**Product:** an unpowered bench stand for balancing and truing motorcycle wheels

**Who needs it and why**
- Home mechanics and small workshops that change tyres and rebuild spoked wheels.
- They need to find a wheel's heavy spot, and to see side wobble and hop at the rim while they tighten spokes.

**Wheels to be served**
- Up to 700 mm over the tyre and up to 40 kg.
- Hubs 100 to 145 mm wide.
- Balancing: tyres up to 220 mm wide; wheel-bearing bores of 12 to 35 mm.
- Truing: wheels up to 145 mm wide overall; bearing bores of 15 to 35 mm; rims of 16 to 21 in.

**Performance**
- 5 g at the rim of a 15 kg, 17 in wheel must set it turning.
- A rim runout of 0.5 mm must be visible.
- The stand must be set level on a bench where one corner is up to 8 mm low.

**Limits**
- Footprint on the bench no more than 460 × 270 mm.
- Mass under 11 kg, so that one person can carry it.
- Shipped as a kit; the buyer puts it together with ordinary keys and spanners.

**Use and environment**
- Indoor workshop with dust, oil and some damp.
- Wheels are turned by hand, a few turns at a time, and are changed often.

**Standards**
- ISO metric threads and fasteners.

**Volume and making**
- 3,000 stands a year.
- The maker is a general metal-goods firm with sheet, tube, bar, machining, welding and painting work in house. Its suppliers offer castings, mouldings, forgings, plating, heat treatment and standard parts.

**Design reasoning**

**Two jobs that want opposite things**

Balancing wants the wheel almost free. 5 g at a 17 in rim (216 mm radius) gives only 5 × 0.00981 × 216 = 10.6 N mm, and friction must stay below that. Truing wants the wheel held sideways while someone pulls on spokes, so that only the rim's own error shows. The weight is 400 N, or 200 N a side.

I could true the wheel on the balancing axle, but an axle that is free enough to balance can also creep sideways and lift. I therefore use one frame with two stations: a loose axle on top and a pair of fixed centres below it.

**What the axle rests on**

Two level rails would be simplest. But the axle rolls down any slope across them: a 15 kg wheel on an 11 mm axle with 1° of tilt sees 147 × 5.5 × sin 1° = 14 N mm, more than the 5 g signal. An axle turning inside two ball bearings avoids that, but has to be threaded out of them at every wheel change.

I lay it in the valleys between two pairs of 6200 bearings, 30 mm across at 32 mm pitch. It lifts straight out. Each bearing carries 100 / 0.624 = 160 N at full load, little beside a 6200's static rating of about 2,400 N. The 30:11 diameter ratio cuts bearing drag as felt at the axle. With a 15 kg wheel the load-dependent part is about 0.7 N mm (four bearings × 62 N, axle and cones included, × 0.0015 × 5 mm, divided by 2.73). Grease drag comes on top and has to be measured. Shields keep dust out without rubbing.

The axle is 11 f7 shafting, bought hardened, ground and chromed. A 100 mm hub between bearings 279 mm apart gives 200 N × 89.5 mm = 17.9 N m, or 138 MPa. Soft bar would carry that, but the rollers and set screws would mark it. The 420 mm length leaves 66 mm beyond each bearing pair, so the wheel need not be clamped at the axle's exact middle.

Two sliding cones clamp the hub. Their tapers run from 39 to 13.5 mm, and a chamfer on the nose down to 11.6 mm takes the 12 mm bore. The play on the axle is 0.03 mm. If both cones shift the same way by half of it, the error is 15,000 g × 0.015 mm = 225 g mm, about 1 g at the rim. Setting the two M6 screws opposite each other cancels most of that and their own weight. An O-ring behind each cone keeps it from sliding off when loosened.

**Centres that adjust to the hub**

Each centre is a cone on a fully threaded M14 × 150 bolt, run in by hand. Its taper goes from 14 to 37 mm over 21 mm, which covers bores of 15 to 35 mm. The wheel's weight wedges the centres apart with 200 × 11.5 / 21 = 110 N. With a 100 mm hub the bolt sticks out 95.5 mm from its nut to the load: 19.1 N m on an 11.55 mm thread root is 126 MPa.

That moment goes into a thin wall, so the nut has a 35 mm flange, welded on. The cone tightens against the bolt's tip and has flats for a 22 mm spanner, because it must come off to let a wide tyre down between the uprights.

**Uprights that resist 110 N of spreading**

The centres stand 398 mm above the deck, which leaves 48 mm under a 700 mm tyre. The axle is 76 mm higher.

Flat plate is the obvious upright. At 100 × 6 mm, 110 N of thrust would spring it 6 mm at the centres, and with a 145 mm hub the weight's opposite moment takes back only half of that. At 8 mm over 1 mm is left, and the pair adds 2.2 kg, which breaks the 11 kg limit. Closed tube is stiff, but hides the nuts behind the wall.

I choose a lipped channel in 2.5 mm S235, 100 mm wide, with its web facing the wheel. It tapers from 58 mm deep at the foot, where the bending is greatest, to 37 mm at the top. Its own bending under the same thrust is about 0.1 mm. The 70 mm opening at the back lets fingers and spanners in.

Each upright is welded to a 3 mm foot plate and held by four M8 screws, so the kit packs flat. The deck has a spare row of holes 36 mm further in, which shortens the centres' overhang for narrow hubs. With both uprights moved in, only 90 mm is left between the withdrawn points, so for a 100 mm hub only one of them can move.

**Base and feet**

The base is one 3 mm sheet, 410 × 240 × 50 mm, with six bends: deck, sloping shoulders, skirts and inward flanges. Square weld nuts under the deck let the buyer drive every frame screw from above. Four bought M8 feet screw into the flanges, and a nut jammed below each flange takes the load off the short tapped thread. A level axle creeps sideways less.

Loose on the bench with a 10 kg wheel, the stand would tip at a push of about 42 N across the axle (196 N × 118 / 545). Two 9 mm holes midway along the deck therefore take fully threaded M8 × 150 screws down through a bench up to 55 mm thick, to washers and wing nuts below it. These are to come in the box; the model has only their holes so far. At 500 N each, which takes only 0.2 × 500 × 8 = 800 N mm on the wing nut, they raise that push to (196 + 1,000) × 118 / 545 = 259 N. Nuts tightened by spanner could dish the deck.

**Reading the rim**

A 7 mm pointed rod slides and turns in a small post. The post slides 104 mm along a slot in the upright's side and is locked by a wing nut. The stud sits 163 to 267 mm below the centres' axis; the rod passes 60 mm to one side of it, so 16 to 21 in rims need 194 to 260 mm.

**Making 3,000 a year**

Sheet parts are laser cut, and the base and uprights are bent on a brake, with inside radii equal to the sheet and holes kept clear of the bends. No press tools are needed. Welding comes before powder coating, and threads are masked. Cones, centre nuts and the pointer post are turned from bar. Each axle cone has its taper and bore cut in one chucking, so that they run true to each other. The axle only needs cutting, facing and chamfering. The pointer is bent from rod and its points are milled. Bearings, feet, bolts, screws, nuts, washers and O-rings are standard.

**Order of assembly**

1. Weld the deck nuts to the base, and the foot plate and centre nut to each upright; powder-coat.
2. Fit feet and bearings.
3. Screw the uprights to the deck, tightening the screws with the bare axle lying in all four bearings.
4. Run the centring bolts in from outside and tighten their cones.
5. Fit the post, wing nut and pointer.
6. Put cones, set screws and O-rings on the axle and lay it in the bearings.
7. Set the stand level, mark the bench through the deck's two middle holes, drill it 10 mm and fit the bench screws.

**Check against the brief**

- 700 mm tyre: met, 398 mm of radius at the centres, with the axle lifted out, and 474 mm at the axle.
- 40 kg: missed for truing, because a hand on the centres can overload the uprights' feet and let the wheel fall; to be tested on the axle. The sums above put 138 MPa in the axle and 126 MPa in the bolts, below the 235 MPa at which even mild steel yields. I estimate 82 MPa in the frame and 0.9 mm of splay at each upright.
- Hubs of 100 to 145 mm: met. The withdrawn centres leave 162 mm between their points, and each runs in by 116 mm. On the axle, a 145 mm hub and its cones take at most 145 + 2 × 40 = 225 mm, between screw heads 248 mm apart.
- 220 mm tyre for balancing: met, with 248 mm between the bearing screws' heads, but only with the pointer drawn back and the centring cones off. That takes two spanners.
- 145 mm wheel for truing: met, by the same 162 mm.
- Bores: met, 12 to 35 mm on the axle and 15 to 35 mm on the centres.
- Rims of 16 to 21 in: met for side wobble, with 7 mm of travel to spare at 21 in. For hop on the largest rims the post must be swivelled to bring the rod below the rim, which is to be tested.
- 5 g sensitivity: to be tested, because of grease drag.
- 0.5 mm runout: to be tested.
- 8 mm levelling: met, about 10 mm with the stud still through the flange.
- Footprint: met, 410 × 240 mm on the bench. Higher up, the heads of the withdrawn centring bolts reach 572 mm across.
- Mass: met as drawn, 9.64 kg plus about 0.15 kg of bench screws against 11 kg; to be weighed again with the stronger foot plates and deck.
- Kit with ordinary tools: met for the stand itself, with hexagon keys and open spanners, but missed for the bench screws, which need a drill. Either clamps must replace them or the client must allow the drill, which is still to be asked.
- ISO metric: met for the threads. The square weld nuts, the bearing washers and the wing nut are metric but follow other standards. Unless the client agrees to them, ISO parts must take their place.
- Some damp: to be tested. Paint, zinc and chrome protect most pieces, but the blackened ones, the bearings and their washers, and the axle's cut ends need oil. Workshop oil doesn't harm the NBR O-rings or the nylon feet.

**Weak spots, and what must change**

The model doesn't have two changes named here yet: it still has the weak foot plates and deck, and centres that a spanner can turn.

- The foot plates are the spring in the frame. I estimate that they yield at about 200 N of thrust, so the centres are for fingers, never spanners. But fingers can reach that too, with 200 N × 0.2 × 14 mm = 560 N mm on the bolt, and a bent upright may let a wheel fall. Before release the foot plates, and the deck that their screws pull on, must be made to stand whatever a hand can apply. That torque has to be measured first, on the 37 mm cone as well as on the bolt's head. If it is 3 N m, the thrust is 3,000 / (0.2 × 14) = 1,070 N, and each inner screw pulls on the 3 mm deck with 1,070 × 398 / 48 / 2 = 4,440 N. Thicker foot plates alone would only pass that on, and only about 1.2 kg is left for stiffening both.
- The bolts need a small grip that invites no spanner but still lets their cones be changed. A round cap over the hexagon isn't enough, because the cone's own flats take a spanner too. Another way of fixing the cone to its bolt has to be worked out.
- Each centre runs in 15 mm of thread without a lock nut. Thread play may let it droop about 1.5 mm at a 100 mm hub. The droop stays put while the wheel turns, but the two centres are not truly in line. The runout test must also show that they keep still while spokes are pulled; if they don't, each bolt needs a lock nut.
- The uprights' screw holes have clearance, so alignment also depends on careful fitting. The instructions must have these screws tightened with the axle lying in all four bearings.
- Without its bench screws the stand still tips at 42 N, so they must be in before a wheel goes on.

design.py (build123d, millimetres) builds the pieces and their assembly, and ends with product, the parts list, where each made piece names the folder of its shop programs. Its other words: bodies: what moves as one, the first standing still; joins: how the copies of a body hold; joints: a tree, each at 0 in the pose drawn; after: joints that move first; holds_by: the pair that keeps a setting, or hand, or load; loose: taken away before the rest moves; lifted: off the floor for this move; stops: copies that meet at the end of a range; couples: gears, screws, belts and cables; order: each copy with the way it comes from, and how far; show: about six seconds of the product at work; comes_out: pulls right out; carries: the load of its use; yearly: how many are made in a year; spec: the ratings, loads, sizes and flows of such a product; turn: leaves its place by turning; tolerances: datums, sizes and fits that matter, by piece.

FILE: design.py
"""Motorcycle wheel balancing and truing stand."""
from math import atan, cos, degrees, hypot, radians, sqrt

from build123d import *


T, UP_T = 3, 2.5  # sheet of base and foot plates, and of the uprights; each is also its inside bend radius

# Base: deck, 45 degree shoulders, skirts and inward flanges
BASE_L, BASE_W, BASE_H = 410, 240, 50
SHOULDER, FLANGE = 31, 31
DECK_HOLE, DECK_HOLE_X, DECK_PITCH, DECK_ROWS = 9, 156, 36, 130  # three holes in a row: each upright can be screwed down one pitch further in
FOOT_X, FOOT_Y, FOOT_THREAD, FOOT_PITCH = 185, 103, 8, 1.25

# Upright and foot plate
PLATE_L, PLATE_W, PLATE_R, PLATE_HOLE = 60, 158, 3, 9
WEB_X = 145
UP_H, UP_W, UP_FOOT, UP_TOP, LIP = 470, 100, 58, 37, 15
TAPER = degrees(atan((UP_FOOT - UP_TOP) / UP_H))
RELIEF_H, RELIEF_ROOT, LIP_CORNER = 6, 1, 3  # V notch at the top of each lip's bend
SLOT_L, SLOT_W, SLOT_X, SLOT_Z = 112, 9, 24, 180
NOTCH_R = 8  # room for the axle in the web's top edge
CRADLE_PITCH, CRADLE_Z, CRADLE_HOLE = 32, 458, 10.5  # for M10 screws through 6200 bearings
CENTRE_Z, CENTRE_HOLE = 395, 17  # takes the centre nut's pilot

# Axle and its cones
CONE_BORE, AXLE_PLAY, AXLE_L, AXLE_CHAMFER = 11, 0.03, 420, 1
AXLE_D = CONE_BORE - AXLE_PLAY  # induction-hardened, chromed shafting, 11 f7 as sold
CONE_D, CONE_L, CONE_COLLAR, CONE_NOSE = 39, 40, 15, 13.5  # the taper centres wheel bearing bores of 15 to 35
LEAD_D, LEAD_L = 11.6, 1  # the nose's chamfer centres the 12 bore of a 6201 or 6301
EDGE = 0.5  # chamfer on turned pieces
SET_D, SET_L = 6, 12

# Centres
BOLT_D, BOLT_L, BOLT_PITCH, BOLT_AF, BOLT_HEAD = 14, 150, 2, 21, 8.8
CENTRE_D, CENTRE_BODY, CENTRE_TAPER = 37, 16, 21
BOSS_D, BOSS_L, PILOT_D, PILOT_L, POINT_L, POINT_D = 25, 11, 14, 8, 8, 1
BOLT_IN, UNDERCUT_D, UNDERCUT_L = 18, 14.5, 4  # the bolt's tip tightens on the hole's floor, past a thread undercut
BOSS_AF, BOSS_FLAT_L = 22, 10  # spanner flats, to tighten the cone on its bolt with 30 N m
CENTRE_NUT_D, CENTRE_NUT_H, NUT_PILOT_D, NUT_PILOT_H = 22, 13, 16.7, 2  # inside the channel
NUT_FLANGE_D, NUT_FLANGE_H = 35, 4  # spreads the bolt's bending moment over the web

# Pointer and its holder
ROD_D, ROD_LONG, ROD_SHORT, ROD_R, TIP_L, TIP_D = 7, 195, 118, 15, 13, 0.6
HOLDER_D, HOLDER_L, CROSS_HOLE, CROSS_AT = 15, 20, 7.2, 10
STUD_D, STUD_PITCH, STUD_L, STUD_PLAIN = 8, 1.25, 16, 2.5
PINCH_D, PINCH_L = 5, 12
WING_SPAN, WING_H, WING_T, WING_SEAT, WING_NOSE, WING_BOSS_H = 31, 16, 3, 13.5, 11, 5.5  # M8 wing nut inside the channel

# Bought parts
BEARING_BORE, BEARING_D, BEARING_W, RING_D, SHIELD_D, CRIMP_D, CRIMP_W = 10, 30, 9, 16.4, 26, 23, 1  # 6200-2Z
SHIM_D, SHIM_T, WASHER_T, NUT_H, ORING_BORE, CORD = 16, 1, 1.6, 6.8, 10, 2.5
FRAME_THREAD, DECK_NUT_AF, DECK_NUT_H = 8, 14, 6.5  # DIN 928
KNOB_D, KNOB_H, KNOB_RIBS, HUB_D, HUB_H, FOOT_STUD, FOOT_SUNK = 30, 9, 48, 19, 5, 20, 10

# Heights over the bench
BASE_Z = KNOB_H + HUB_H + NUT_H
DECK_Z = BASE_Z + BASE_H
UP_Z = DECK_Z + T
AXLE_Z = UP_Z + CRADLE_Z + sqrt(((BEARING_D + AXLE_D) / 2) ** 2 - (CRADLE_PITCH / 2) ** 2)

# Settings
AXLE_X, CONE_X, SET_ANGLE = -28, (-119, 123), 25
BOSS_X = 133
HOLDER_Z, HOLDER_ANGLE, ROD_OUT, ROD_ANGLE = 263, 1.5, 83, -7

UP, DOWN = (Align.CENTER, Align.CENTER, Align.MIN), (Align.CENTER, Align.CENTER, Align.MAX)
DECK_HOLES = [(s * (DECK_HOLE_X + i * DECK_PITCH), y * DECK_ROWS / 2) for i in (0, 1, -1) for s in (-1, 1) for y in (-1, 1)]
BENCH_HOLES = [(0, y * DECK_ROWS / 2) for y in (-1, 1)]  # for M8 screws down through the bench
FEET = [(x * FOOT_X, y * FOOT_Y) for x in (-1, 1) for y in (-1, 1)]


def base_outline():
    """Corners of the base's outer skin, from one flange's edge round to the other's."""
    y = BASE_W / 2
    half = [(y - FLANGE, 0), (y, 0), (y, BASE_H - SHOULDER), (y - SHOULDER, BASE_H)]
    return half + [(-u, z) for u, z in reversed(half)]


def make_base():
    with BuildPart() as base:
        with BuildSketch(Plane.YZ) as section:
            Polygon(*base_outline()[1:-1], align=None)
            fillet(section.vertices(), 2 * T)
            offset(amount=-T, mode=Mode.SUBTRACT)
            Rectangle(BASE_W - 2 * FLANGE, 3 * T, mode=Mode.SUBTRACT)
        extrude(amount=BASE_L / 2, both=True)
        with Locations(Plane.XY.offset(BASE_H)), Locations(*DECK_HOLES, *BENCH_HOLES):
            Hole(DECK_HOLE / 2, T)
        with Locations(*FEET):
            Hole(FOOT_THREAD / 2, T)  # tapped M8; once the stand is level, the nut under the flange carries the load
    return base.part


def make_upright():
    r = 2 * UP_T
    with BuildPart() as upright:
        for wall, mode in ((0, Mode.ADD), (UP_T, Mode.SUBTRACT)):  # the tapered column, then its hollow
            with BuildPart(mode=mode) as column:
                back = wall / cos(radians(TAPER))
                with BuildSketch(Plane.XZ):
                    Polygon((wall, 0), (UP_FOOT - back, 0), (UP_TOP - back, UP_H), (wall, UP_H), align=None)
                extrude(amount=UP_W / 2 - wall, both=True)
                fillet(column.edges().sort_by(SortBy.LENGTH)[-4:], r - wall)
        with Locations((UP_FOOT, 0, 0)):  # opening between the lips
            Box(UP_FOOT, UP_W - 2 * LIP, UP_H, align=UP, mode=Mode.SUBTRACT)
        chamfer(upright.edges().group_by(Axis.Z)[-1].sort_by(SortBy.LENGTH)[:2], LIP_CORNER)
        for side in (-1, 1):  # bend reliefs, opening from the bend's axis
            corner = Plane(Pos(UP_TOP, side * UP_W / 2, UP_H) * Rot(0, -TAPER, 0) * Pos(-r, -side * r) * Rot(0, 0, side * 45))
            reach, flare = r + 1, (RELIEF_H / 2 + 1) * sqrt(2)
            for z, apex, half in ((-RELIEF_H, 0, RELIEF_ROOT), (-RELIEF_H / 2, 0, reach), (1, -flare, reach + flare)):
                with BuildSketch(corner.offset(z)):
                    Polygon((apex, 0), (reach, -half), (reach, half), align=None)
            loft(ruled=True, mode=Mode.SUBTRACT)
        with BuildSketch(Plane.XZ), Locations((SLOT_X, SLOT_Z)):
            SlotOverall(SLOT_L, SLOT_W, rotation=90)
        extrude(amount=UP_W, both=True, mode=Mode.SUBTRACT)
        with BuildSketch(Plane.YZ):
            with Locations((0, UP_H)):
                Circle(NOTCH_R)
            with Locations((-CRADLE_PITCH / 2, CRADLE_Z), (CRADLE_PITCH / 2, CRADLE_Z)):
                Circle(CRADLE_HOLE / 2)
            with Locations((0, CENTRE_Z)):
                Circle(CENTRE_HOLE / 2)
        extrude(amount=UP_T, mode=Mode.SUBTRACT)
    return upright.part


def make_foot_plate():
    with BuildPart() as plate:
        with BuildSketch():
            RectangleRounded(PLATE_L, PLATE_W, PLATE_R)
            with GridLocations(DECK_PITCH, DECK_ROWS, 2, 2):
                Circle(PLATE_HOLE / 2, mode=Mode.SUBTRACT)
        extrude(amount=T)
    return plate.part


def make_axle():
    with BuildPart() as axle:
        Cylinder(AXLE_D / 2, AXLE_L)
        chamfer(axle.edges().filter_by(GeomType.CIRCLE), AXLE_CHAMFER)
    return axle.part


def make_axle_cone():
    with BuildPart() as cone:
        with BuildSketch(Plane.XZ):
            Polygon((0, 0), (CONE_D / 2, 0), (CONE_D / 2, CONE_COLLAR), (CONE_NOSE / 2, CONE_L - LEAD_L),
                    (LEAD_D / 2, CONE_L), (0, CONE_L), align=None)
        revolve(axis=Axis.Z)
        Hole(CONE_BORE / 2)
        chamfer(cone.edges().group_by(Axis.Z)[0], EDGE)
        with Locations(Plane.YZ.offset(CONE_D / 2)), Locations((0, CONE_COLLAR / 2)):
            Hole(SET_D / 2, CONE_D / 2)  # tapped M6
    return cone.part


def centre_outline():
    """Radius and height of each corner of a centring cone, from its boss to its point."""
    body, pilot = BOSS_L + CENTRE_BODY, BOSS_L + CENTRE_BODY + CENTRE_TAPER
    return [(BOSS_D / 2 - EDGE, 0), (BOSS_D / 2, EDGE), (BOSS_D / 2, BOSS_L), (CENTRE_D / 2 - EDGE, BOSS_L),
            (CENTRE_D / 2, BOSS_L + EDGE), (CENTRE_D / 2, body), (PILOT_D / 2, pilot),
            (PILOT_D / 2, pilot + PILOT_L), (POINT_D / 2, pilot + PILOT_L + POINT_L)]


def make_centring_cone():
    with BuildPart() as cone:
        with BuildSketch(Plane.XZ):
            Polygon((0, 0), *centre_outline(), (0, centre_outline()[-1][1]), align=None)
        revolve(axis=Axis.Z)
        Hole(BOLT_D / 2, BOLT_IN)  # threaded M14
        with Locations((0, 0, BOLT_IN)):
            Cylinder(UNDERCUT_D / 2, UNDERCUT_L, align=DOWN, mode=Mode.SUBTRACT)
        with PolarLocations(BOSS_AF / 2, 2):
            Box(BOSS_D, BOSS_D, BOSS_FLAT_L, align=(Align.MIN, Align.CENTER, Align.MIN), mode=Mode.SUBTRACT)
    return cone.part


def make_centre_nut():
    with BuildPart() as nut:
        Cylinder(NUT_FLANGE_D / 2, NUT_FLANGE_H, align=UP)
        Cylinder(CENTRE_NUT_D / 2, CENTRE_NUT_H, align=UP)
        Cylinder(NUT_PILOT_D / 2, NUT_PILOT_H, align=DOWN)
        Hole(BOLT_D / 2)  # tapped M14
    return nut.part


def make_pointer_holder():
    with BuildPart() as holder:
        Cylinder(HOLDER_D / 2, HOLDER_L, align=UP)
        chamfer(holder.edges().filter_by(GeomType.CIRCLE), EDGE)
        Cylinder(STUD_D / 2, STUD_L, align=DOWN)  # threaded M8
        chamfer(holder.edges().group_by(Axis.Z)[0], 2 * EDGE)
        with Locations(Plane.YZ), Locations((0, CROSS_AT)):
            Hole(CROSS_HOLE / 2)
        with Locations((0, 0, CROSS_AT)):
            Cylinder(PINCH_D / 2, HOLDER_L, align=UP, mode=Mode.SUBTRACT)  # tapped M5
    return holder.part


def make_pointer():
    with BuildPart() as pointer:
        with BuildLine():
            FilletPolyline((ROD_LONG - TIP_L, 0), (0, 0), (0, TIP_L - ROD_SHORT), radius=ROD_R)
        with BuildSketch(Plane.YZ.offset(ROD_LONG - TIP_L)):
            Circle(ROD_D / 2)
        sweep()
        with Locations(Plane.YZ.offset(ROD_LONG - TIP_L), Plane.XZ.offset(ROD_SHORT - TIP_L)):
            Cone(ROD_D / 2, TIP_D / 2, TIP_L, align=UP)
    return pointer.part


def hexagon(flats, height):
    """A chamfered hexagon, for nuts and heads."""
    with BuildPart() as blank:
        Cylinder(flats * 0.58, height, align=UP)
        chamfer(blank.edges().filter_by(GeomType.CIRCLE), flats * 0.09)
        with BuildSketch():
            RegularPolygon(flats / 2, 6, major_radius=False)
        extrude(amount=height, mode=Mode.INTERSECT)
    return blank.part


def make_nut(d, flats, height, collar=0):
    with BuildPart() as nut:
        add(hexagon(flats, height))
        if collar:  # holds the nylon insert
            Cylinder(flats * 0.47, height + collar, align=UP)
            fillet(nut.edges().sort_by(Axis.Z)[-1], 1)
        Hole(d / 2)
    return nut.part


def make_wing_nut():
    with BuildPart() as nut:
        with BuildSketch(Plane.XZ) as wing:
            Polygon((0, 0), (WING_SPAN * 0.3, WING_BOSS_H / 4), (WING_SPAN / 2, WING_H * 0.6), (WING_SPAN / 2, WING_H),
                    (WING_SPAN / 3, WING_H), (WING_NOSE / 2 - 1, WING_BOSS_H - 1), align=None)
            fillet(wing.vertices().sort_by(Axis.Y)[-3:], 2)
        extrude(amount=WING_T / 2, both=True)
        mirror(about=Plane.YZ)
        Cone(WING_SEAT / 2, WING_NOSE / 2, WING_BOSS_H, align=UP)
        Hole(STUD_D / 2)
    return nut.part


def make_deck_nut():
    with BuildPart() as nut:
        Box(DECK_NUT_AF, DECK_NUT_AF, DECK_NUT_H, align=DOWN)
        Hole(FRAME_THREAD / 2)
    return nut.part


def make_centring_bolt():
    with BuildPart() as bolt:
        Cylinder(BOLT_D / 2, BOLT_L, align=DOWN)
        chamfer(bolt.edges().sort_by(Axis.Z)[0], 0.6)
        add(hexagon(BOLT_AF, BOLT_HEAD))
    return bolt.part


def make_socket_screw(d, length, key, head_d=0, head_h=0, dome=False):
    with BuildPart() as screw:
        Cylinder(d / 2, length, align=DOWN)
        chamfer(screw.edges().sort_by(Axis.Z)[0], 0.6)
        if dome:
            with BuildSketch(Plane.XZ):
                with BuildLine():
                    rim = Polyline((key * 0.6, head_h), (0, head_h), (0, 0), (head_d / 2, 0), (head_d / 2, 0.7))
                    RadiusArc(rim @ 0, rim @ 1, head_d * 0.55)
                make_face()
            revolve(axis=Axis.Z)
        elif head_d:
            Cylinder(head_d / 2, head_h, align=UP)
            chamfer(screw.edges().sort_by(Axis.Z)[-1], d / 10)
        with BuildSketch(Plane.XY.offset(head_h)):
            RegularPolygon(key / 2, 6, major_radius=False)
        extrude(amount=-key * 0.65, mode=Mode.SUBTRACT)
    return screw.part


def make_ring(bore, outside, height):
    with BuildPart() as ring:
        Cylinder(outside / 2, height, align=UP)
        Hole(bore / 2)
    return ring.part


def make_outer_ring():
    with BuildPart() as ring:
        Cylinder(BEARING_D / 2, BEARING_W, align=UP)
        chamfer(ring.edges().filter_by(GeomType.CIRCLE), 0.3)
        with Locations((0, 0, 0), (0, 0, BEARING_W)):
            Hole(SHIELD_D / 2, 0.3)
        with Locations((0, 0, 0.2), (0, 0, BEARING_W - 0.2)):
            Torus(CRIMP_D / 2, CRIMP_W / 2, mode=Mode.SUBTRACT)  # the fold inside each shield's rim
        Hole(RING_D / 2 + 0.1)
    return ring.part


def make_o_ring():
    with BuildPart() as ring:
        Torus((ORING_BORE + CORD) / 2, CORD / 2)  # at its free size; the axle stretches it by a tenth
    return ring.part


def make_foot_knob():
    with BuildPart() as knob:
        with BuildSketch():
            Circle(KNOB_D / 2)
            with PolarLocations(KNOB_D / 2, KNOB_RIBS):
                Rectangle(0.9, 0.9, rotation=45, mode=Mode.SUBTRACT)
        extrude(amount=KNOB_H)
        Cylinder(HUB_D / 2, KNOB_H + HUB_H, align=UP)
        with Locations((0, 0, KNOB_H + HUB_H)):
            Hole(FOOT_THREAD / 2, FOOT_SUNK)
    return knob.part


def make_foot_stud():
    with BuildPart() as stud:
        with Locations((0, 0, KNOB_H + HUB_H - FOOT_SUNK)):
            Cylinder(FOOT_THREAD / 2, FOOT_SUNK + FOOT_STUD, align=UP)
        chamfer(stud.edges().sort_by(Axis.Z)[-1], 0.6)
    return stud.part


# Places; each pair lists the left one first
OUTWARD, INWARD = Rot(0, 90, 0), Rot(0, -90, 0)
SIDES = [Rot(0, 0, 180), Rot(0, 0, 0)]
UPRIGHTS = [side * Pos(WEB_X, 0, UP_Z) for side in SIDES]
CRADLES = [up * Pos(0, y * CRADLE_PITCH / 2, CRADLE_Z) * INWARD for up in UPRIGHTS for y in (-1, 1)]
CENTRES = [side * Pos(BOSS_X, 0, UP_Z + CENTRE_Z) * INWARD for side in SIDES]
# The user turns the two set screws opposite each other, so that their weights cancel
CONES = [Pos(x, 0, AXLE_Z) * Rot(SET_ANGLE + 180, 0, 0) * way for x, way in zip(CONE_X, (OUTWARD, INWARD))]
HOLDER = Pos(-WEB_X - SLOT_X, -UP_W / 2, HOLDER_Z) * Rot(0, HOLDER_ANGLE, 0) * Rot(90, 0, 0)
ROD = HOLDER * Pos(0, 0, CROSS_AT - (CROSS_HOLE - ROD_D) / 2)

if __name__ == "__main__":
    upright, plate, axle_cone, centring_cone = make_upright(), make_foot_plate(), make_axle_cone(), make_centring_cone()
    knob, stud, foot_nut, deck_nut = make_foot_knob(), make_foot_stud(), make_nut(8, 13, NUT_H), make_deck_nut()
    frame_screw, bearing_screw = make_socket_screw(FRAME_THREAD, 16, 5, 14, 4.4, dome=True), make_socket_screw(BEARING_BORE, 25, 8, 16, 10)
    inner, outer = make_ring(BEARING_BORE, RING_D, BEARING_W), make_outer_ring()
    shim, bearing_nut = make_ring(10.06, SHIM_D, SHIM_T), make_nut(10, 16, 8.4, collar=3)
    bolt, centre_nut, set_screw, o_ring = make_centring_bolt(), make_centre_nut(), make_socket_screw(SET_D, SET_L, 3), make_o_ring()
    flip = Rot(180, 0, 0)
    assembly = Compound(children=[
        Pos(0, 0, BASE_Z) * make_base(),  # Base-1
        *[Pos(x, y, DECK_Z - T) * deck_nut for x, y in DECK_HOLES],  # Deck nut
        *[Pos(x, y) * knob for x, y in FEET],  # Foot knob
        *[Pos(x, y) * stud for x, y in FEET],  # Foot stud
        *[Pos(x, y, BASE_Z - NUT_H) * foot_nut for x, y in FEET],  # Foot nut
        *[up * upright for up in UPRIGHTS],  # Upright
        *[side * Pos(DECK_HOLE_X + DECK_PITCH / 2, 0, DECK_Z) * plate for side in SIDES],  # Foot plate
        *[up * Pos(UP_T, 0, CENTRE_Z) * OUTWARD * centre_nut for up in UPRIGHTS],  # Centre nut
        *[Pos(x, y, UP_Z) * frame_screw for x, y in DECK_HOLES[:8]],  # Frame screw
        *[at * Pos(0, 0, SHIM_T) * inner for at in CRADLES],  # Inner ring
        *[at * Pos(0, 0, SHIM_T) * outer for at in CRADLES],  # Outer ring
        *[at * Pos(0, 0, z) * shim for z in (0, SHIM_T + BEARING_W) for at in CRADLES],  # Bearing washer
        *[at * Pos(0, 0, BEARING_W + 2 * SHIM_T) * bearing_screw for at in CRADLES],  # Bearing screw
        *[at * Pos(0, 0, -UP_T) * flip * bearing_nut for at in CRADLES],  # Bearing nut
        *[at * Pos(0, 0, BOLT_IN - BOLT_L) * flip * bolt for at in CENTRES],  # Centring bolt
        *[at * centring_cone for at in CENTRES],  # Centring cone
        Pos(AXLE_X, 0, AXLE_Z) * OUTWARD * make_axle(),  # Axle-1
        *[at * axle_cone for at in CONES],  # Axle cone
        *[at * Pos(AXLE_D / 2 + SET_L, 0, CONE_COLLAR / 2) * OUTWARD * set_screw for at in CONES],  # Set screw
        *[at * Pos(0, 0, -CORD / 2) * o_ring for at in CONES],  # O-ring
        HOLDER * make_pointer_holder(),  # Pointer holder-1
        HOLDER * Pos(0, 0, -UP_T) * flip * make_ring(8.4, 16, WASHER_T),  # Holder washer-1
        HOLDER * Pos(0, 0, -UP_T - WASHER_T) * flip * make_wing_nut(),  # Holder nut-1
        ROD * Pos(ROD_OUT - ROD_LONG, 0, 0) * Rot(ROD_ANGLE, 0, 0) * make_pointer(),  # Pointer-1
        ROD * Pos(0, 0, ROD_D / 2 + PINCH_L) * make_socket_screw(PINCH_D, PINCH_L, 4, 8.5, 5),  # Pointer screw-1
    ])


def copies(name, count):
    return [f"{name}-{i + 1}" for i in range(count)]


def thread(d, pitch, start, end, male=False):
    return {"male": male, "d": d, "pitch": pitch, "from": [0, 0, start], "to": [0, 0, end]}


def put(way, travel, *names):
    return {"put": list(names), "from": way, "travel": travel}


def upright_steps(n, s):
    """Welds one upright, then fits its two bearings."""
    inside, outside, pair = [-s, 0, 0], [s, 0, 0], (2 * n - 1, 2 * n)
    return [{"put": [f"Foot plate-{n}"]}, put([0, 0, 1], 20, f"Upright-{n}"), put(outside, 50, f"Centre nut-{n}"),
            *[step for i in pair for step in (
                put(inside, 20, f"Bearing washer-{i}"), put(inside, 20, f"Inner ring-{i}", f"Outer ring-{i}"),
                put(inside, 20, f"Bearing washer-{i + 4}"), put(inside, 40, f"Bearing screw-{i}"), put(outside, 50, f"Bearing nut-{i}"))]]


HANDS = (("left", 1, -1), ("right", 2, 1))
FOUR = (1, 2, 3, 4)
X, Z = [1, 0, 0], [0, 0, 1]
ROD_WAY = list(Plane(ROD).x_dir)
CONE_GAP = CONE_X[1] - CONE_X[0] - 2 * CONE_L
AXLE_LIFT, PAST_END = 40, 20
PULL_OFF = {n: AXLE_L / 2 + s * (AXLE_X - CONE_X[n - 1]) + CONE_L + PAST_END for hand, n, s in HANDS}  # until a cone is clear of the axle's end
LOAD = 400

THRUST = LOAD / 2 * (CENTRE_D - PILOT_D) / 2 / CENTRE_TAPER  # a wheel's weight wedges the centres apart
TURN = 360 / BOLT_PITCH  # degrees a millimetre
BOLT_RANGE = [-(WEB_X - BOSS_X) * TURN, (BOSS_X - BOLT_IN + BOLT_L - WEB_X - UP_T - CENTRE_NUT_H) * TURN]
SLOT_RANGE = [UP_Z + SLOT_Z + s * (SLOT_L - STUD_D) / 2 - HOLDER_Z for s in (-1, 1)]
ROD_RANGE = [-ROD_OUT - HOLDER_D, ROD_LONG - ROD_OUT - ROD_R - HOLDER_D / 2]
RED = "#dc1410 paint"
BEARING = "ball bearing 6200-2Z, 10 x 30 x 9, two steel shields"
FOOT = "knurled levelling foot M8 x 20, head 30, 100 kg"
product = {
    "name": "Motorcycle wheel balancing and truing stand",
    "yearly": 3000,

    "pieces": {
        "Base": {"folder": "base", "material": "mild steel S235", "finish": RED},
        "Upright": {"folder": "upright", "material": "mild steel S235", "finish": RED},
        "Foot plate": {"folder": "foot_plate", "material": "mild steel S235", "finish": RED},
        "Centre nut": {"folder": "centre_nut", "material": "mild steel S235", "finish": RED},
        "Axle": {"folder": "axle", "material": "hardened shaft steel", "finish": "chrome"},
        "Axle cone": {"folder": "axle_cone", "material": "free-cutting steel 11SMnPb30", "finish": "chrome"},
        "Centring cone": {"folder": "centring_cone", "material": "free-cutting steel 11SMnPb30", "finish": "blackened steel"},
        "Pointer holder": {"folder": "pointer_holder", "material": "free-cutting steel 11SMnPb30", "finish": "zinc steel"},
        "Pointer": {"folder": "pointer", "material": "mild steel S235", "finish": "zinc steel"},
        "Deck nut": {"bought": "square weld nut M8, DIN 928", "material": "mild steel S235", "finish": RED, "grams": 7,
                     "threads": [thread(FRAME_THREAD, 1.25, 0, -DECK_NUT_H)]},
        "Foot knob": {"bought": FOOT, "material": "PA6", "finish": "black plastic", "grams": 10},
        "Foot stud": {"bought": FOOT, "material": "zinc steel", "finish": "zinc steel", "grams": 13,
                      "threads": [thread(FOOT_THREAD, FOOT_PITCH, KNOB_H + HUB_H, KNOB_H + HUB_H + FOOT_STUD, male=True)]},
        "Foot nut": {"bought": "ISO4032 M8", "finish": "zinc steel"},
        "Frame screw": {"bought": "ISO7380 M8x16", "finish": "blackened steel"},
        "Inner ring": {"bought": BEARING, "material": "bearing steel 100Cr6", "finish": "steel", "grams": 8},
        "Outer ring": {"bought": BEARING, "material": "bearing steel 100Cr6", "finish": "steel", "grams": 24},
        "Bearing washer": {"bought": "shim ring 10 x 16 x 1, steel, DIN 988", "material": "steel strip, cold rolled", "finish": "steel", "grams": 1},
        "Bearing screw": {"bought": "ISO4762 M10x25", "finish": "blackened steel"},
        "Bearing nut": {"bought": "ISO7040 M10", "finish": "zinc steel"},
        "Centring bolt": {"bought": "ISO4017 M14x150", "finish": "blackened steel"},
        "Set screw": {"bought": "ISO4026 M6x12", "finish": "blackened steel"},
        "O-ring": {"bought": "ORING 10x2.5", "material": "rubber NBR", "finish": "black rubber"},
        "Holder washer": {"bought": "ISO7089 M8", "finish": "zinc steel"},
        "Holder nut": {"bought": "wing nut, American form, M8, span 31, steel", "material": "mild steel", "finish": "zinc steel", "grams": 7,
                       "threads": [thread(STUD_D, STUD_PITCH, 0, WING_BOSS_H)]},
        "Pointer screw": {"bought": "ISO4762 M5x12", "finish": "zinc steel"},
    },
    "bodies": {
        "frame": ["Base-1"],
        "axle": ["Axle-1"],
        **{f"{hand} ring": [f"O-ring-{n}"] for hand, n, s in HANDS},
        **{f"roller {i}": [f"Outer ring-{i}"] for i in FOUR},
        **{f"{hand} cone": [f"Axle cone-{n}", f"Set screw-{n}"] for hand, n, s in HANDS},
        **{f"{hand} centre": [f"Centring bolt-{n}", f"Centring cone-{n}"] for hand, n, s in HANDS},
        "holder": ["Pointer holder-1", "Holder washer-1", "Pointer screw-1"],
        "wing nut": ["Holder nut-1"],
        "pointer": ["Pointer-1"],
        **{f"foot {i}": [f"Foot knob-{i}", f"Foot stud-{i}", f"Foot nut-{i}"] for i in FOUR},
    },
    "joins": [
        *[[nut, "Base-1", "weld"] for nut in copies("Deck nut", 12)],  # projection welds
        *[[f"Centre nut-{n}", f"Upright-{n}", "weld"] for n in (1, 2)],  # MIG fillets round the flange; beads not drawn
        *[[f"Upright-{n}", f"Foot plate-{n}", "weld"] for n in (1, 2)],  # MIG fillets inside the channel; beads not drawn
    ],
    "joints": [
        # Weight alone presses the axle into the bearing pairs, and it lifts out; it can also slide until a cone meets the screw heads
        {"name": "axle", "type": "turn-slide", "on": "frame", "moves": "axle", "at": [0, 0, AXLE_Z], "axis": Z, "about": X,
         "range": {"slide": [0, AXLE_LIFT], "turn": [0, 720]}, "loose": True},
        *[{"name": f"roller {i}", "type": "hinge", "on": "frame", "moves": f"roller {i}", "at": list(at.position), "axis": X}
          for i, at in zip(FOUR, CRADLES)],
        # To mount a wheel the axle is lifted out, and an O-ring and its cone are pulled off; the rings are keepers that grip by their stretch
        *[{"name": f"{hand} ring", "type": "slide", "on": "axle", "moves": f"{hand} ring", "at": [CONE_X[n - 1], 0, AXLE_Z], "axis": [s, 0, 0],
           "range": [0, PULL_OFF[n]], "comes_out": True, "after": {"axle.slide": AXLE_LIFT},
           "holds_by": [f"O-ring-{n}", "Axle-1"]} for hand, n, s in HANDS],
        *[{"name": f"{hand} cone", "type": "turn-slide", "on": "axle", "moves": f"{hand} cone", "at": [CONE_X[n - 1], 0, AXLE_Z], "axis": [-s, 0, 0],
           "range": {"slide": [-PULL_OFF[n], CONE_GAP], "turn": [-180, 180]}, "comes_out": True,
           "after": {"axle.slide": AXLE_LIFT, f"{hand} ring": PULL_OFF[n]}, "holds_by": [f"Set screw-{n}", "Axle-1"]} for hand, n, s in HANDS],
        # The centres are run in by hand until the wheel's play is gone; the M14 thread locks itself, so they stay where they are set
        *[{"name": f"{hand} centre", "type": "screw", "on": "frame", "moves": f"{hand} centre", "at": [s * WEB_X, 0, UP_Z + CENTRE_Z],
           "axis": [-s, 0, 0], "pitch": BOLT_PITCH, "range": BOLT_RANGE} for hand, n, s in HANDS],
        {"name": "wing nut", "type": "screw", "on": "holder", "moves": "wing nut", "at": list(HOLDER.position), "axis": [0, 1, 0],
         "pitch": STUD_PITCH, "range": [0, (STUD_L - UP_T) / STUD_PITCH * 360], "comes_out": True},
        {"name": "holder", "type": "turn-slide", "on": "frame", "moves": "holder", "at": list(HOLDER.position), "axis": Z, "about": [0, 1, 0],
         "range": {"slide": SLOT_RANGE, "turn": [-180, 180]}, "after": {"wing nut": 360}, "holds_by": ["Holder washer-1", "Upright-1"]},
        {"name": "pointer", "type": "turn-slide", "on": "holder", "moves": "pointer", "at": list(ROD.position), "axis": ROD_WAY,
         "range": {"slide": ROD_RANGE, "turn": [-180, 180]}, "comes_out": True, "holds_by": ["Pointer screw-1", "Pointer-1"]},
        # The empty stand is lifted at a corner and that foot is screwed out, by 10 mm at most; its nut is then run back up and jammed under the flange
        *[{"name": f"foot {i}", "type": "screw", "on": "frame", "moves": f"foot {i}", "at": [x, y, BASE_Z], "axis": [0, 0, -1], "pitch": FOOT_PITCH,
           "range": [0, 11 * 360], "comes_out": True, "lifted": True, "holds_by": [f"Foot nut-{i}", "Base-1"]} for i, (x, y) in zip(FOUR, FEET)],
    ],
    "stops": [
        *[{"joint": f"{hand} centre", "at": at, "between": [f"{a}-{n}", f"{b}-{n}"]} for hand, n, s in HANDS
          for at, a, b in zip(BOLT_RANGE, ("Centring cone", "Centring bolt"), ("Upright", "Centre nut"))],
        *[{"joint": "holder.slide", "at": at, "between": ["Pointer holder-1", "Upright-1"]} for at in SLOT_RANGE],
    ],
    "couples": [{"follows": f"roller {i}", "drive": "axle.turn", "between": [f"Outer ring-{i}", "Axle-1"], "friction": True} for i in FOUR],
    "order": [  # base and uprights are powder coated straight after their welds; threaded pieces turn as they go in
        {"put": ["Base-1"]},
        put([0, 0, -1], 60, *copies("Deck nut", 12)),
        *[{"group": f"foot {i}", "steps": [{"put": [f"Foot knob-{i}", f"Foot stud-{i}"]}, put(Z, 30, f"Foot nut-{i}")]} for i in FOUR],
        *[put([0, 0, -1], 30, f"@foot {i}") for i in FOUR],
        *[{"group": f"{hand} upright", "steps": upright_steps(n, s)} for hand, n, s in HANDS],
        *[put(Z, 20, f"@{hand} upright") for hand, n, s in HANDS],
        put(Z, 30, *copies("Frame screw", 8)),
        *[put([s, 0, 0], 100, f"Centring bolt-{n}") for hand, n, s in HANDS],
        *[put([-s, 0, 0], 30, f"Centring cone-{n}") for hand, n, s in HANDS],
        put([0, -1, 0], 30, "Pointer holder-1"), put([0, 1, 0], 20, "Holder washer-1"), put([0, 1, 0], 20, "Holder nut-1"),
        put([-v for v in ROD_WAY], 130, "Pointer-1"), put([0, -1, 0], 20, "Pointer screw-1"),
        {"group": "axle", "steps": [{"put": ["Axle-1"]}, *[step for hand, n, s in HANDS for step in (
            put([s, 0, 0], 170, f"Axle cone-{n}"), put(list(Plane(CONES[n - 1]).x_dir), 25, f"Set screw-{n}"), put([s, 0, 0], 130, f"O-ring-{n}"))]]},
        put(Z, 60, "@axle"),
    ],
    "show": [
        {"move": {"left cone.slide": 25, "right cone.slide": 25}, "seconds": 1},
        {"move": {"axle.turn": 720}, "seconds": 2},
        {"move": {"left centre": 20 * TURN, "right centre": 20 * TURN, "wing nut": 360}, "seconds": 1.5},
        {"move": {"holder.slide": SLOT_RANGE[0] + 5, "pointer.slide": 45}, "seconds": 1.5},
        {"move": {"wing nut": 0}, "seconds": 0.5},
    ],
    "tolerances": {"Axle": {"features": [{"at": [AXLE_D / 2, 0, 0], "size": [AXLE_PLAY - 0.034, AXLE_PLAY - 0.016], "ra": 0.4}]}},  # 11 f7
    "carries": [{"on": copies("Axle cone", 2), "newtons": LOAD}],
    "spec": {"size": [None, BASE_W, round(AXLE_Z + CONE_D / 2)], "grams": 9640, "use": "workshop bench, indoor",
             "loads": [{"on": f"Centring cone-{n}", "newtons": round(hypot(THRUST, LOAD / 2)), "way": [s * THRUST, 0, -LOAD / 2]} for hand, n, s in HANDS]},
}
